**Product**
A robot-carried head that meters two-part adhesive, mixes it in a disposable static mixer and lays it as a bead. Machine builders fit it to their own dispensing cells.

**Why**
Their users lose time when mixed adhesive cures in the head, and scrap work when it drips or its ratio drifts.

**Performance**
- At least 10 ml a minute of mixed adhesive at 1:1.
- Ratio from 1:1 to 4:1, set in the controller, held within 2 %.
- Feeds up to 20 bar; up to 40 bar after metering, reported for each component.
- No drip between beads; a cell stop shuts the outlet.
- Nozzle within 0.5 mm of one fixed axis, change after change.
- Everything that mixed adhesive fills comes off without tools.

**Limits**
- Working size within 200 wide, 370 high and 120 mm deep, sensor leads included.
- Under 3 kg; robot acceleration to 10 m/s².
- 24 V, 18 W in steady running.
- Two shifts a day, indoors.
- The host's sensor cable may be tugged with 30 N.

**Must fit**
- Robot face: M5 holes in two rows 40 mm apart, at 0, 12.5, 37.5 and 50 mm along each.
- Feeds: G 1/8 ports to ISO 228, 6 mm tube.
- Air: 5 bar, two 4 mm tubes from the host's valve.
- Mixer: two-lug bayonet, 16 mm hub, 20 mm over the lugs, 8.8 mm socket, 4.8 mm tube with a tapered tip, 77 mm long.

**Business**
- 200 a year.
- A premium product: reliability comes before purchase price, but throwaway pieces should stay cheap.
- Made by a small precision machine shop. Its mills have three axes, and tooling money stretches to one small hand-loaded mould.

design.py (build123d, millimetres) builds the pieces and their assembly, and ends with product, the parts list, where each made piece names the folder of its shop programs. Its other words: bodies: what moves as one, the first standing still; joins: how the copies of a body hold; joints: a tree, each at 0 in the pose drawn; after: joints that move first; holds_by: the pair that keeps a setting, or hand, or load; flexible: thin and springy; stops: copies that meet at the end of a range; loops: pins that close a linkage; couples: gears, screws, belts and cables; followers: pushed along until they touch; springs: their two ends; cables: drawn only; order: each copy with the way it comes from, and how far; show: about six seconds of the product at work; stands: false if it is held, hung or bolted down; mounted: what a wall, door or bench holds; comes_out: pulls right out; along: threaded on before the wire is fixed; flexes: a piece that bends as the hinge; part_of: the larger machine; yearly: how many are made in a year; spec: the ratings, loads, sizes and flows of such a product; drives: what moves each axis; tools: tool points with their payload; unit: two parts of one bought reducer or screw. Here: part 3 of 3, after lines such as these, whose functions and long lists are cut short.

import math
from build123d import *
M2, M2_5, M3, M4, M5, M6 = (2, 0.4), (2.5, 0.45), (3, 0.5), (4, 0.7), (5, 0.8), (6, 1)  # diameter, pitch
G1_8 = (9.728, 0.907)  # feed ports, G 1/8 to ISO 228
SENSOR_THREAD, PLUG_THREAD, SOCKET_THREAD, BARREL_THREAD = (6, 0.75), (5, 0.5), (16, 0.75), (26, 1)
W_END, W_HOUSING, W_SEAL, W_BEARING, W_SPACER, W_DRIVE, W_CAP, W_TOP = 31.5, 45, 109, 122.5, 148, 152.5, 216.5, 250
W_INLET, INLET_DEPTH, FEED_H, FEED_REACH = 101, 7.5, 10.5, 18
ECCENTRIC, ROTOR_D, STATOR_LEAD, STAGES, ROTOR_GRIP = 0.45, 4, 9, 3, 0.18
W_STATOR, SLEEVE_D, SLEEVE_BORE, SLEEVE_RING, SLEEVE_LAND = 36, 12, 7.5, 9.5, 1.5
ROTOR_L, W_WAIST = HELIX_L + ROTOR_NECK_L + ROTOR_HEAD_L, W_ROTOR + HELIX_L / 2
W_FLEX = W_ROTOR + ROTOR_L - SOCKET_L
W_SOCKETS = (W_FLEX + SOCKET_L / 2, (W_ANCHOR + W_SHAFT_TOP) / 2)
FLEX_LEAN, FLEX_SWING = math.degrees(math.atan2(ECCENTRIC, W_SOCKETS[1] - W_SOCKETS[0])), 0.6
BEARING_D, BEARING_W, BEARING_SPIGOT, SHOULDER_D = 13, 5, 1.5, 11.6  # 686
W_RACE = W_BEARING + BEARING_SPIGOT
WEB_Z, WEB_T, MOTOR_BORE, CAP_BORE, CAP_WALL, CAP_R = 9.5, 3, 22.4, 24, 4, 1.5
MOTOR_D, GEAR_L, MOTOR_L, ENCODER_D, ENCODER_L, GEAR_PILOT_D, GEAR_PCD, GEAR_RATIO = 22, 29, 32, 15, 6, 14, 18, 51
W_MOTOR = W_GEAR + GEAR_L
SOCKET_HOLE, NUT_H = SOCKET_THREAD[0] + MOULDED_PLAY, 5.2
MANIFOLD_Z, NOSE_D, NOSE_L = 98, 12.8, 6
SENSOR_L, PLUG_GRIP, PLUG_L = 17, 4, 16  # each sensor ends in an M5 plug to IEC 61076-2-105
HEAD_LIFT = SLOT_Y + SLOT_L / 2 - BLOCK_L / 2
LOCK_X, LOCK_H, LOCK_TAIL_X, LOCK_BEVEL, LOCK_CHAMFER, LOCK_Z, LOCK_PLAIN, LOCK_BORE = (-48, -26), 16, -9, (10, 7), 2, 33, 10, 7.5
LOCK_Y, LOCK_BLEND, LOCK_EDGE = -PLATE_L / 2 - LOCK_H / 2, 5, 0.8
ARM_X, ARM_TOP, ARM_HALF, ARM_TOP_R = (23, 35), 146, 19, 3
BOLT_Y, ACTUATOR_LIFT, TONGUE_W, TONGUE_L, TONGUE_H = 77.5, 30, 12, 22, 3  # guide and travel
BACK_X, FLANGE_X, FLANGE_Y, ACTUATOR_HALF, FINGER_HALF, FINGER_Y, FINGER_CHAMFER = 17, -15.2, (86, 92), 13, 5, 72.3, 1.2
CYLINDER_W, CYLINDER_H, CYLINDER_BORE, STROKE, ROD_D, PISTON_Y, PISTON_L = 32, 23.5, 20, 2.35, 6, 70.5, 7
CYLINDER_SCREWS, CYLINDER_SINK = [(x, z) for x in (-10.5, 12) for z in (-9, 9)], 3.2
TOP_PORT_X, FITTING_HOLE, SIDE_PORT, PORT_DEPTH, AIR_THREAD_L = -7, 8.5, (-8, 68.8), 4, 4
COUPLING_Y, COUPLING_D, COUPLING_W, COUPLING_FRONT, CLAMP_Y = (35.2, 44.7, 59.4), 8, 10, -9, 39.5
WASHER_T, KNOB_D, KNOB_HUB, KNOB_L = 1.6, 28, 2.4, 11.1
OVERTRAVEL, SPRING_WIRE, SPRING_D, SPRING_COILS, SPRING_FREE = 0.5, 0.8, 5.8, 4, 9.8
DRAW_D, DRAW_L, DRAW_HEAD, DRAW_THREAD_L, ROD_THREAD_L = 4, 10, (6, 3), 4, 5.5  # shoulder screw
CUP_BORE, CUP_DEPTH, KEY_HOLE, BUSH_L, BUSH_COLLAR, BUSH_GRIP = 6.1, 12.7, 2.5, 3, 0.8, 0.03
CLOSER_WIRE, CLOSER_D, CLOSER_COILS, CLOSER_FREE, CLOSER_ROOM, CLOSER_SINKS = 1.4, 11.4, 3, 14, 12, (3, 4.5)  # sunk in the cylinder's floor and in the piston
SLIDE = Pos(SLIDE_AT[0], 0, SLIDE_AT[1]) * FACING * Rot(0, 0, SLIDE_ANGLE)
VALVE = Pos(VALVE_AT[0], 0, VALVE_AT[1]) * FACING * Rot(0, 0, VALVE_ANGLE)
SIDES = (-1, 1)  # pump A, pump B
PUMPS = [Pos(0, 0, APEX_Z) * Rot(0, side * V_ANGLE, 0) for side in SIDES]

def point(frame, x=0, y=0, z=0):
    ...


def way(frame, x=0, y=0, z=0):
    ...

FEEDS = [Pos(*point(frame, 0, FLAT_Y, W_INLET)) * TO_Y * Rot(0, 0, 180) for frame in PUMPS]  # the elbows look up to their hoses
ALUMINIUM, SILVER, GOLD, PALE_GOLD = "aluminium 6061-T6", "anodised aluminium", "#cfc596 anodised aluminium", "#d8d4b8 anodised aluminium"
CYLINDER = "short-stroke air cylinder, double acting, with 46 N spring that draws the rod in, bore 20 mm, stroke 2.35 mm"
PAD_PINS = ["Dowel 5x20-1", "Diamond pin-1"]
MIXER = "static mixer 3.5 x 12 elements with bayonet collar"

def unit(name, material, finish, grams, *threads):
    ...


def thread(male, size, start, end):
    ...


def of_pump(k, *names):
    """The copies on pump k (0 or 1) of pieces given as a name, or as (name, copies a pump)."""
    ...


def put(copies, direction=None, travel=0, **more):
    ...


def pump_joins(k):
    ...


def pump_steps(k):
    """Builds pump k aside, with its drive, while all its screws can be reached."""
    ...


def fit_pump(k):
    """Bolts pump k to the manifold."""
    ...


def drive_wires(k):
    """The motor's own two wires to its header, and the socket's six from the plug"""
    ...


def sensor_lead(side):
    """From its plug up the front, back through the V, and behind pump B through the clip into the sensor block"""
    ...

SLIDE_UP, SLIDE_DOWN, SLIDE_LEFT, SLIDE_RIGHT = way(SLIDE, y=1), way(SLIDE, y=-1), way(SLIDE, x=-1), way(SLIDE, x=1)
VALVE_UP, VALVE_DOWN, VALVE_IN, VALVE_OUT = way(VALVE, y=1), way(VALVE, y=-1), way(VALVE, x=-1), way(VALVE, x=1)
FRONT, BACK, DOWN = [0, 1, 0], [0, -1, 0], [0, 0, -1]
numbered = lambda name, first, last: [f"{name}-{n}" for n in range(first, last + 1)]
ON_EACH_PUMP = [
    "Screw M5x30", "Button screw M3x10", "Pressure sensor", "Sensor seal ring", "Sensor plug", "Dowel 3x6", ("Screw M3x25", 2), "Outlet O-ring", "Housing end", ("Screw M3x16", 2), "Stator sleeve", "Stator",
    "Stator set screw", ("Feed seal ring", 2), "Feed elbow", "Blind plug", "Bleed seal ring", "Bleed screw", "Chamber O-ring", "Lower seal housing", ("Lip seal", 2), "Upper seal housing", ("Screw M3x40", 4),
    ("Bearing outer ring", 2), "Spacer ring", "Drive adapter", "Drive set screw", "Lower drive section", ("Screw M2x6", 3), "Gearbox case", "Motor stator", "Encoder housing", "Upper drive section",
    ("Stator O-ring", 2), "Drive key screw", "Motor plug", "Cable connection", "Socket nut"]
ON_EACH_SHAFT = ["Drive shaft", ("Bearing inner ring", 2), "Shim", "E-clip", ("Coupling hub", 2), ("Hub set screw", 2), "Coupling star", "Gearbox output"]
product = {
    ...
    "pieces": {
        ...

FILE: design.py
        "Cable connection": unit("panel socket 8-pole 30 V 2 A, M16 x 0.75, rear mounted, with wires", "brass C360", "nickel", 15, thread(True, SOCKET_THREAD, -CAP_WALL, 9.4)),
        "Socket nut": unit("slotted ring nut M16 x 0.75", "brass C360", "nickel", 3, thread(False, SOCKET_THREAD, 0, NUT_H)),
        "Motor plug": unit("crimp plug 6-pole 2 mm pitch, keyed, 30 V 2 A", "PA6", "white plastic", 0.2),
        "Pressure sensor": unit("pressure sensor 0 to 60 bar, 24 V, flush diaphragm, M6 x 0.75, with M5 connector", "stainless steel 316", "stainless steel", 7, thread(True, SENSOR_THREAD, 0, -5.3),
                                thread(True, PLUG_THREAD, SENSOR_L, SENSOR_L + PLUG_GRIP)),
        "Sensor plug": unit("M5 cable plug 3-pole, keyed, 30 V 1 A", "brass C360", "nickel", 2, thread(False, PLUG_THREAD, 0, PLUG_GRIP)),
        "Sensor socket": unit("socket 6-pole 1.5 mm pitch, latching, 30 V 1 A", "PBT-GF30", "white plastic", 0.8),
        "Feed elbow": unit("swivel elbow G 1/8 with chambered seal, for 6 mm tube, 20 bar", "stainless steel 316", "stainless steel", 20, thread(True, G1_8, 0, -6)),
        "Blind plug": unit("blind plug G 1/8 with chambered seal, hexagon socket", "stainless steel 316", "stainless steel", 6, thread(True, G1_8, 0, -6)),
        "Mixer collar": unit(MIXER, "PP", "dark grey plastic", 1.6), "Mixer tube": unit(MIXER, "PP", "#dccb8e plastic", 0.5), "Mixing elements": unit(MIXER, "acetal (POM)", "white plastic", 0.1),
        "Air cylinder body": unit(CYLINDER, ALUMINIUM, PALE_GOLD, 44, thread(False, M5, (TOP_PORT_X, FLANGE_Y[0], 0), (TOP_PORT_X, FLANGE_Y[0] - PORT_DEPTH, 0)),
                                  thread(False, M5, (*SIDE_PORT, ACTUATOR_HALF), (*SIDE_PORT, ACTUATOR_HALF - PORT_DEPTH)),
                                  *(thread(False, M3, (x, FLANGE_Y[0], z), (x, FLANGE_Y[0] - 6.5, z)) for x, z in CYLINDER_SCREWS)),
        "Air cylinder piston": unit(CYLINDER, "stainless steel 304", "stainless steel", 9, thread(False, M3, 0, ROD_THREAD_L)),
        "Air cylinder spring": unit(CYLINDER, "stainless steel 304", "stainless steel", 2),
        "Straight air fitting": unit("push-in fitting M5 for 4 mm tube, straight", "brass C360", "nickel", 3, thread(True, M5, 0, -AIR_THREAD_L)),
        "Elbow air fitting": unit("push-in fitting M5 for 4 mm tube, swivel elbow", "brass C360", "nickel", 4, thread(True, M5, 0, -AIR_THREAD_L)),
    },
    "bodies": {
        "frame": ["Dog-leg plate-1", "Valve plate-1", "Tip holder-1", "Stop screw-1", *numbered("Screw M4x16", 1, 3), *numbered("Dowel 4x10", 1, 2)],
        "head": ["Slide plate-1", "Slide block-1", "Lock block-1", "Sensor bracket-1", "Sensor block-1", "Sensor socket-1", "Manifold-1", "Mixer end plate-1", "Mixer collar-1", "Mixer tube-1",
                 "Mixing elements-1", "Mixer O-ring-1", "Lead clip-1", "Left pump housing-1", "Right pump housing-1", *numbered("Screw M4x16", 4, 5), *numbered("Screw M4x20", 1, 2), *numbered("Screw M4x8", 1, 2),
                 *numbered("Screw M2.5x12", 1, 2), *PAD_PINS, *of_pump(0, *ON_EACH_PUMP), *of_pump(1, *ON_EACH_PUMP)],
        "lock screw": ["Lock wing screw-1"],
        **{f"shaft {letter}": of_pump(k, *ON_EACH_SHAFT) for k, letter in enumerate("AB")},
        **{f"wire {letter}": of_pump(k, "Flexible shaft") for k, letter in enumerate("AB")},
        **{f"rotor {letter}": of_pump(k, "Rotor") for k, letter in enumerate("AB")},
        **{f"armature {letter}": of_pump(k, "Motor rotor", "Encoder disc") for k, letter in enumerate("AB")},
        "actuator": ["Actuator bracket-1", "Carriage bolt-1", "Knob washer-1", "Air cylinder body-1", "Air cylinder spring-1", "Straight air fitting-1", "Elbow air fitting-1", "Valve body-1", *numbered("Screw M3x8", 1, 4),
                     *numbered("Air seal ring", 1, 2), "Valve O-ring-1", "Stem O-ring-1", "Stem guide-1"],
        "knob": ["Star knob-1"],
        "piston": ["Air cylinder piston-1", "Shoulder screw-1", "Poppet spring-1"],
        "coupling": ["Poppet coupling-1", "Spring bush-1", "Poppet wing screw-1", "Poppet-1", "Poppet ferrule-1"],
    },
    # The dowels are m6 in H7, set with retaining compound; that also seals the wire in the drive shaft.
    # Thread locker goes on the hubs' set screws, the key screws, the gearbox screws, the barrel threads and the shoulder screw.
    "joins": [["Tip holder-1", "Valve plate-1", "glue"], ["Lead clip-1", "Slide plate-1", "glue"], ["Stem guide-1", "Valve body-1", "glue"], ["Poppet ferrule-1", "Poppet-1", "crimp"],
              ["Spring bush-1", "Poppet coupling-1", "press"], *pump_joins(0), *pump_joins(1)],
    "joints": [
        # With the stop screw, the mixer and the actuator taken off, the head goes 21.5 further down, 70 in all
        {"name": "head slide", "type": "slide", "on": "frame", "moves": "head", "at": point(SLIDE, z=LOCK_Z), "axis": SLIDE_UP, "range": [0, HEAD_LIFT], "after": {"slide lock": 360},
         "holds_by": ["Lock wing screw-1", "Dog-leg plate-1"]},
        {"name": "slide lock", "type": "screw", "on": "head", "moves": "lock screw", "at": point(SLIDE, LOCK_X[1], LOCK_Y, LOCK_Z), "axis": SLIDE_LEFT, "pitch": M5[1], "range": [0, 30 * 360], "comes_out": True},
        # A right-hand turn pumps down to the mixer.
        *({"name": f"pump {letter}", "type": "hinge", "on": "head", "moves": f"shaft {letter}", "at": point(frame, z=W_RACE + BEARING_W), "axis": way(frame, z=1)} for letter, frame in zip("AB", PUMPS)),
        *({"name": f"{name} {letter}", "type": "hinge", "on": f"{on} {letter}", "moves": f"{moves} {letter}", "at": point(PUMPS[k], z=W_SOCKETS[1]), "axis": way(PUMPS[k], *axis),
           "range": [-FLEX_SWING, FLEX_SWING], "flexes": f"Flexible shaft-{k + 1}"}
          for k, letter in enumerate("AB") for name, on, moves, axis in (("wire bend", "shaft", "wire", (1, 0)), ("wire sway", "wire", "rotor", (0, 1)))),
        *({"name": f"motor {letter}", "type": "hinge", "on": "head", "moves": f"armature {letter}", "at": point(frame, z=W_MOTOR), "axis": way(frame, z=1)} for letter, frame in zip("AB", PUMPS)),
        {"name": "actuator setting", "type": "slide", "on": "frame", "moves": "actuator", "at": point(VALVE, ARM_X[0], BOLT_Y), "axis": VALVE_UP, "range": [0, ACTUATOR_LIFT],
         "after": {"slide lock": 360, "head slide": HEAD_LIFT, "knob": 360}, "holds_by": ["Knob washer-1", "Valve plate-1"]},
        {"name": "knob", "type": "screw", "on": "actuator", "moves": "knob", "at": point(VALVE, ARM_X[1] + WASHER_T, BOLT_Y), "axis": VALVE_OUT, "pitch": M6[1], "range": [0, 9 * 360], "comes_out": True},
        {"name": "poppet", "type": "slide", "on": "actuator", "moves": "piston", "at": point(VALVE, 0, PISTON_Y), "axis": VALVE_UP, "range": [0, STROKE]},
        {"name": "overtravel", "type": "slide", "on": "piston", "moves": "coupling", "at": point(VALVE, 0, COUPLING_Y[2] - BUSH_L / 2), "axis": VALVE_UP, "range": [-OVERTRAVEL, 0]},
    ],
    "stops": [
        {"joint": "head slide", "at": 0, "between": ["Slide plate-1", "Stop screw-1"]}, {"joint": "head slide", "at": HEAD_LIFT, "between": ["Slide block-1", "Dog-leg plate-1"]},
        *({"joint": "actuator setting", "at": at, "between": ["Actuator bracket-1", "Valve plate-1"]} for at in (0, ACTUATOR_LIFT)),
        *({"joint": "poppet", "at": at, "between": ["Air cylinder piston-1", "Air cylinder body-1"]} for at in (0, STROKE)),
        {"joint": "overtravel", "at": 0, "between": ["Spring bush-1", "Air cylinder piston-1"]},
        {"joint": "slide lock", "at": 0, "between": ["Lock wing screw-1", "Dog-leg plate-1"]}, {"joint": "knob", "at": 0, "between": ["Star knob-1", "Knob washer-1"]},
    ],
    "couples": [{"follows": f"motor {letter}", "drive": f"pump {letter}", "ratio": GEAR_RATIO, "between": of_pump(k, "Motor rotor", "Gearbox output"), "unit": True} for k, letter in enumerate("AB")],
    # Each section of the rotor runs 0.9 each way along the stator's slot; two sections whose slots lie across each other give the orbit.
    "loops": [{"type": "slot", "between": ["head", f"rotor {letter}"], "at": point(frame, x, 0, w), "axis": way(frame, z=1), "along": way(frame, *along)}
              for letter, frame in zip("AB", PUMPS) for x, w, along in ((2 * ECCENTRIC, W_WAIST, (1, 0)), (0, W_WAIST + STATOR_LEAD / 4, (0, 1)))],
    "followers": [{"joint": "overtravel", "between": ["Poppet-1", "Valve body-1"], "toward": 1}],
    "springs": [{"copy": "Poppet spring-1", "from": ["piston", point(VALVE, 0, COUPLING_Y[2] - DRAW_L)], "to": ["coupling", point(VALVE, 0, COUPLING_Y[2] - BUSH_L)]},
                {"copy": "Air cylinder spring-1", "from": ["actuator", point(VALVE, 0, PISTON_Y - CLOSER_SINKS[0])], "to": ["piston", point(VALVE, 0, PISTON_Y + CLOSER_SINKS[1])]}],
    "drives": [
        # 10 mN m x 51 x 0.7 at the pump; 120 rpm gives 6 ml a minute. Stator friction holds the rotor.
        *({"joint": f"pump {letter}", "by": of_pump(k, "Motor stator", "Motor rotor"), "rated": 0.35, "peak": 0.6, "speed": 720, "brake": False} for k, letter in enumerate("AB")),
        # 5 bar on the rod side and on the full bore; the closing spring adds to the pull, and takes up to 73 N from the push.
        {"joint": "poppet", "by": ["Air cylinder body-1", "Air cylinder piston-1"], "rated": 143, "peak": 157, "speed": 100, "brake": False},
    ],
    "tools": [{"on": "Tip holder-1", "at": point(VALVE), "payload_kg": 0.02}],
    # Supply, all from the remote controller and valve island:
    #   24 V, 0.35 A rated and limited to 0.6 A, to each motor from its fused H-bridge: two poles of the drive's 2 A socket and of the motor plug, red and black wires of 0.25 mm2.
    #   5 V, 20 mA to each encoder, and its A and B back to the counter: four poles of the same socket, grey wires.
    #   24 V, 15 mA to each pressure sensor, and 0 to 10 V back: a three-core lead from its M5 plug to the socket in the sensor block.
    #   Air at 5 bar from a 5/2 valve, by two 4 mm tubes to the cylinder's fittings.
    #   The cell's stop cuts the motors' 24 V, and the air valve springs back and shuts the poppet; without air the closing spring shuts it. There is no brake.
    #   The controller cuts both motors when either sensor reads 40 bar.
    "cables": [*drive_wires(0), *drive_wires(1), *(sensor_lead(side) for side in SIDES)],
    "order": [
        *pump_steps(0), *pump_steps(1),
        {"group": "mixer", "steps": [put(["Mixer collar-1", "Mixer tube-1", "Mixing elements-1"])]},
        {"group": "junction", "steps": [put("Sensor block-1"), put("Sensor socket-1", SLIDE_LEFT, 10)]},
        {"group": "carriage", "steps": [
            put("Slide plate-1"), put(PAD_PINS, FRONT, 12), put("Lock block-1", SLIDE_DOWN, 10), put(numbered("Screw M4x20", 1, 2), SLIDE_DOWN, 28),
            put("Sensor bracket-1", SLIDE_DOWN, 22), put(numbered("Screw M4x8", 1, 2), SLIDE_DOWN, 12), put("@junction", SLIDE_RIGHT, 10), put(numbered("Screw M2.5x12", 1, 2), SLIDE_RIGHT, 18),
            put("Lead clip-1", FRONT, 5)]},
        {"group": "head", "steps": [
            put("Manifold-1"), *fit_pump(0), *fit_pump(1), put("Mixer end plate-1", DOWN, 10), put(numbered("Button screw M3x10", 1, 2), DOWN, 14), put(numbered("Sensor seal ring", 1, 2), FRONT, 6),
            put(numbered("Pressure sensor", 1, 2), FRONT, 14), put("Mixer O-ring-1", DOWN, 5), put("@mixer", DOWN, 14, turn={"at": [0, 0, MANIFOLD_Z], "axis": [0, 0, 1], "angle": -90}),
            put("@carriage", BACK, 25), put(numbered("Screw M5x30", 1, 2), FRONT, 35), put(["Feed seal ring-1", "Feed seal ring-3"], FRONT, 5), put(numbered("Feed elbow", 1, 2), FRONT, 10),
            put(numbered("Sensor plug", 1, 2), FRONT, 8)]},
        {"group": "coupling", "steps": [put("Poppet coupling-1"), put("Shoulder screw-1", VALVE_UP, 16), put("Poppet spring-1", VALVE_UP, 16), put("Spring bush-1", VALVE_UP, 10)]},
        {"group": "valve", "steps": [
            put("Valve body-1"), put("Stem O-ring-1", VALVE_UP, 22), put("Stem guide-1", VALVE_UP, 20), put("Poppet-1", VALVE_DOWN, 46), put("Poppet ferrule-1", VALVE_UP, 8),
            put("Valve O-ring-1", [0, 0, 1], 6)]},
        {"group": "cylinder", "steps": [put(["Air cylinder body-1", "Air cylinder piston-1", "Air cylinder spring-1"]), put("@coupling", VALVE_DOWN, 10), put("Air seal ring-2", BACK, 5), put("Elbow air fitting-1", BACK, 6)]},
        {"group": "actuator", "steps": [
            put("Actuator bracket-1"), put("Carriage bolt-1", VALVE_IN, 45), put("@cylinder", VALVE_IN, 35), put(numbered("Screw M3x8", 1, 4), VALVE_UP, 14), put("Air seal ring-1", VALVE_UP, 10),
            put("Straight air fitting-1", VALVE_UP, 12), put("@valve", VALVE_IN, 15), put("Poppet wing screw-1", FRONT, 12)]},
        {"group": "arm", "steps": [put("Valve plate-1"), put(numbered("Dowel 4x10", 1, 2), BACK, 8), put("Tip holder-1", VALVE_DOWN, 8)]},
        # The dog-leg is bolted to the robot before actuator and head go on; both come off and return to their stops.
        put("Dog-leg plate-1"), put("Stop screw-1", FRONT, 10), put("@arm", FRONT, 15), put(numbered("Screw M4x16", 1, 3), BACK, 24),
        put("@actuator", path=[way(VALVE, y=20), way(VALVE, x=-40)]), put("Knob washer-1", VALVE_OUT, 14), put("Star knob-1", VALVE_OUT, 14),
        put("@head", path=[way(SLIDE, y=25), [0, 70, 0]]), put("Slide block-1", BACK, 14), put(numbered("Screw M4x16", 4, 5), FRONT, 24), put("Lock wing screw-1", SLIDE_LEFT, 28),
    ],
    "show": [
        {"move": {"poppet": STROKE, "slide lock": 360}, "seconds": 0.5}, {"move": {"head slide": HEAD_LIFT}, "seconds": 0.9}, {"move": {"knob": 360}, "seconds": 0.3},
        {"move": {"actuator setting": 20}, "seconds": 0.5}, {"move": {"actuator setting": 0}, "seconds": 0.5}, {"move": {"knob": 0}, "seconds": 0.3},
        {"move": {"head slide": 0}, "seconds": 0.9}, {"move": {"slide lock": 0}, "seconds": 0.3}, {"move": {"poppet": 0}, "seconds": 0.2},
        {"move": {"pump A": 1080, "pump B": 540}, "seconds": 1.8, "steady": True}, {"move": {"pump A": 990, "pump B": 495, "poppet": STROKE}, "seconds": 0.3},
    ],
    "spec": {
        "grams": 2300,  # an estimate: 1.2 kg of pump head, 1.1 kg of bracket and valve
        "size": [180, None, 333], "volts": 24, "watts": 18,
        "mates": [["Left pump housing-1", "G1/8"], ["Right pump housing-1", "G1/8"]],
        # From each feed to its stator, and from each stator to the nozzle; between them the rotor hands the adhesive on in shut pockets.
        "flows": [*({"of": "adhesive", "bar": 20, "in": point(place, 0, FEED_REACH / 2, FEED_H), "out": point(frame, -3, 0, W_FLEX)} for place, frame in zip(FEEDS, PUMPS)),
                  *({"of": "adhesive", "bar": 40, "in": point(frame, z=(W_END + W_STATOR) / 2), "out": point(VALVE, 0, 1.5), "open": {"poppet": 0}, "shut": {"poppet": STROKE}} for frame in PUMPS)],
        "work": [{"drive": "poppet", "by": "fluid", "out": "poppet", "travel": STROKE, "newtons": 20, "rated": 143}],
        "loads": [{"in": "Manifold-1", "bar": 40}, {"in": "Left pump housing-1", "bar": 20}, {"in": "Right pump housing-1", "bar": 20}, {"in": "Air cylinder body-1", "bar": 5}],
    },
}
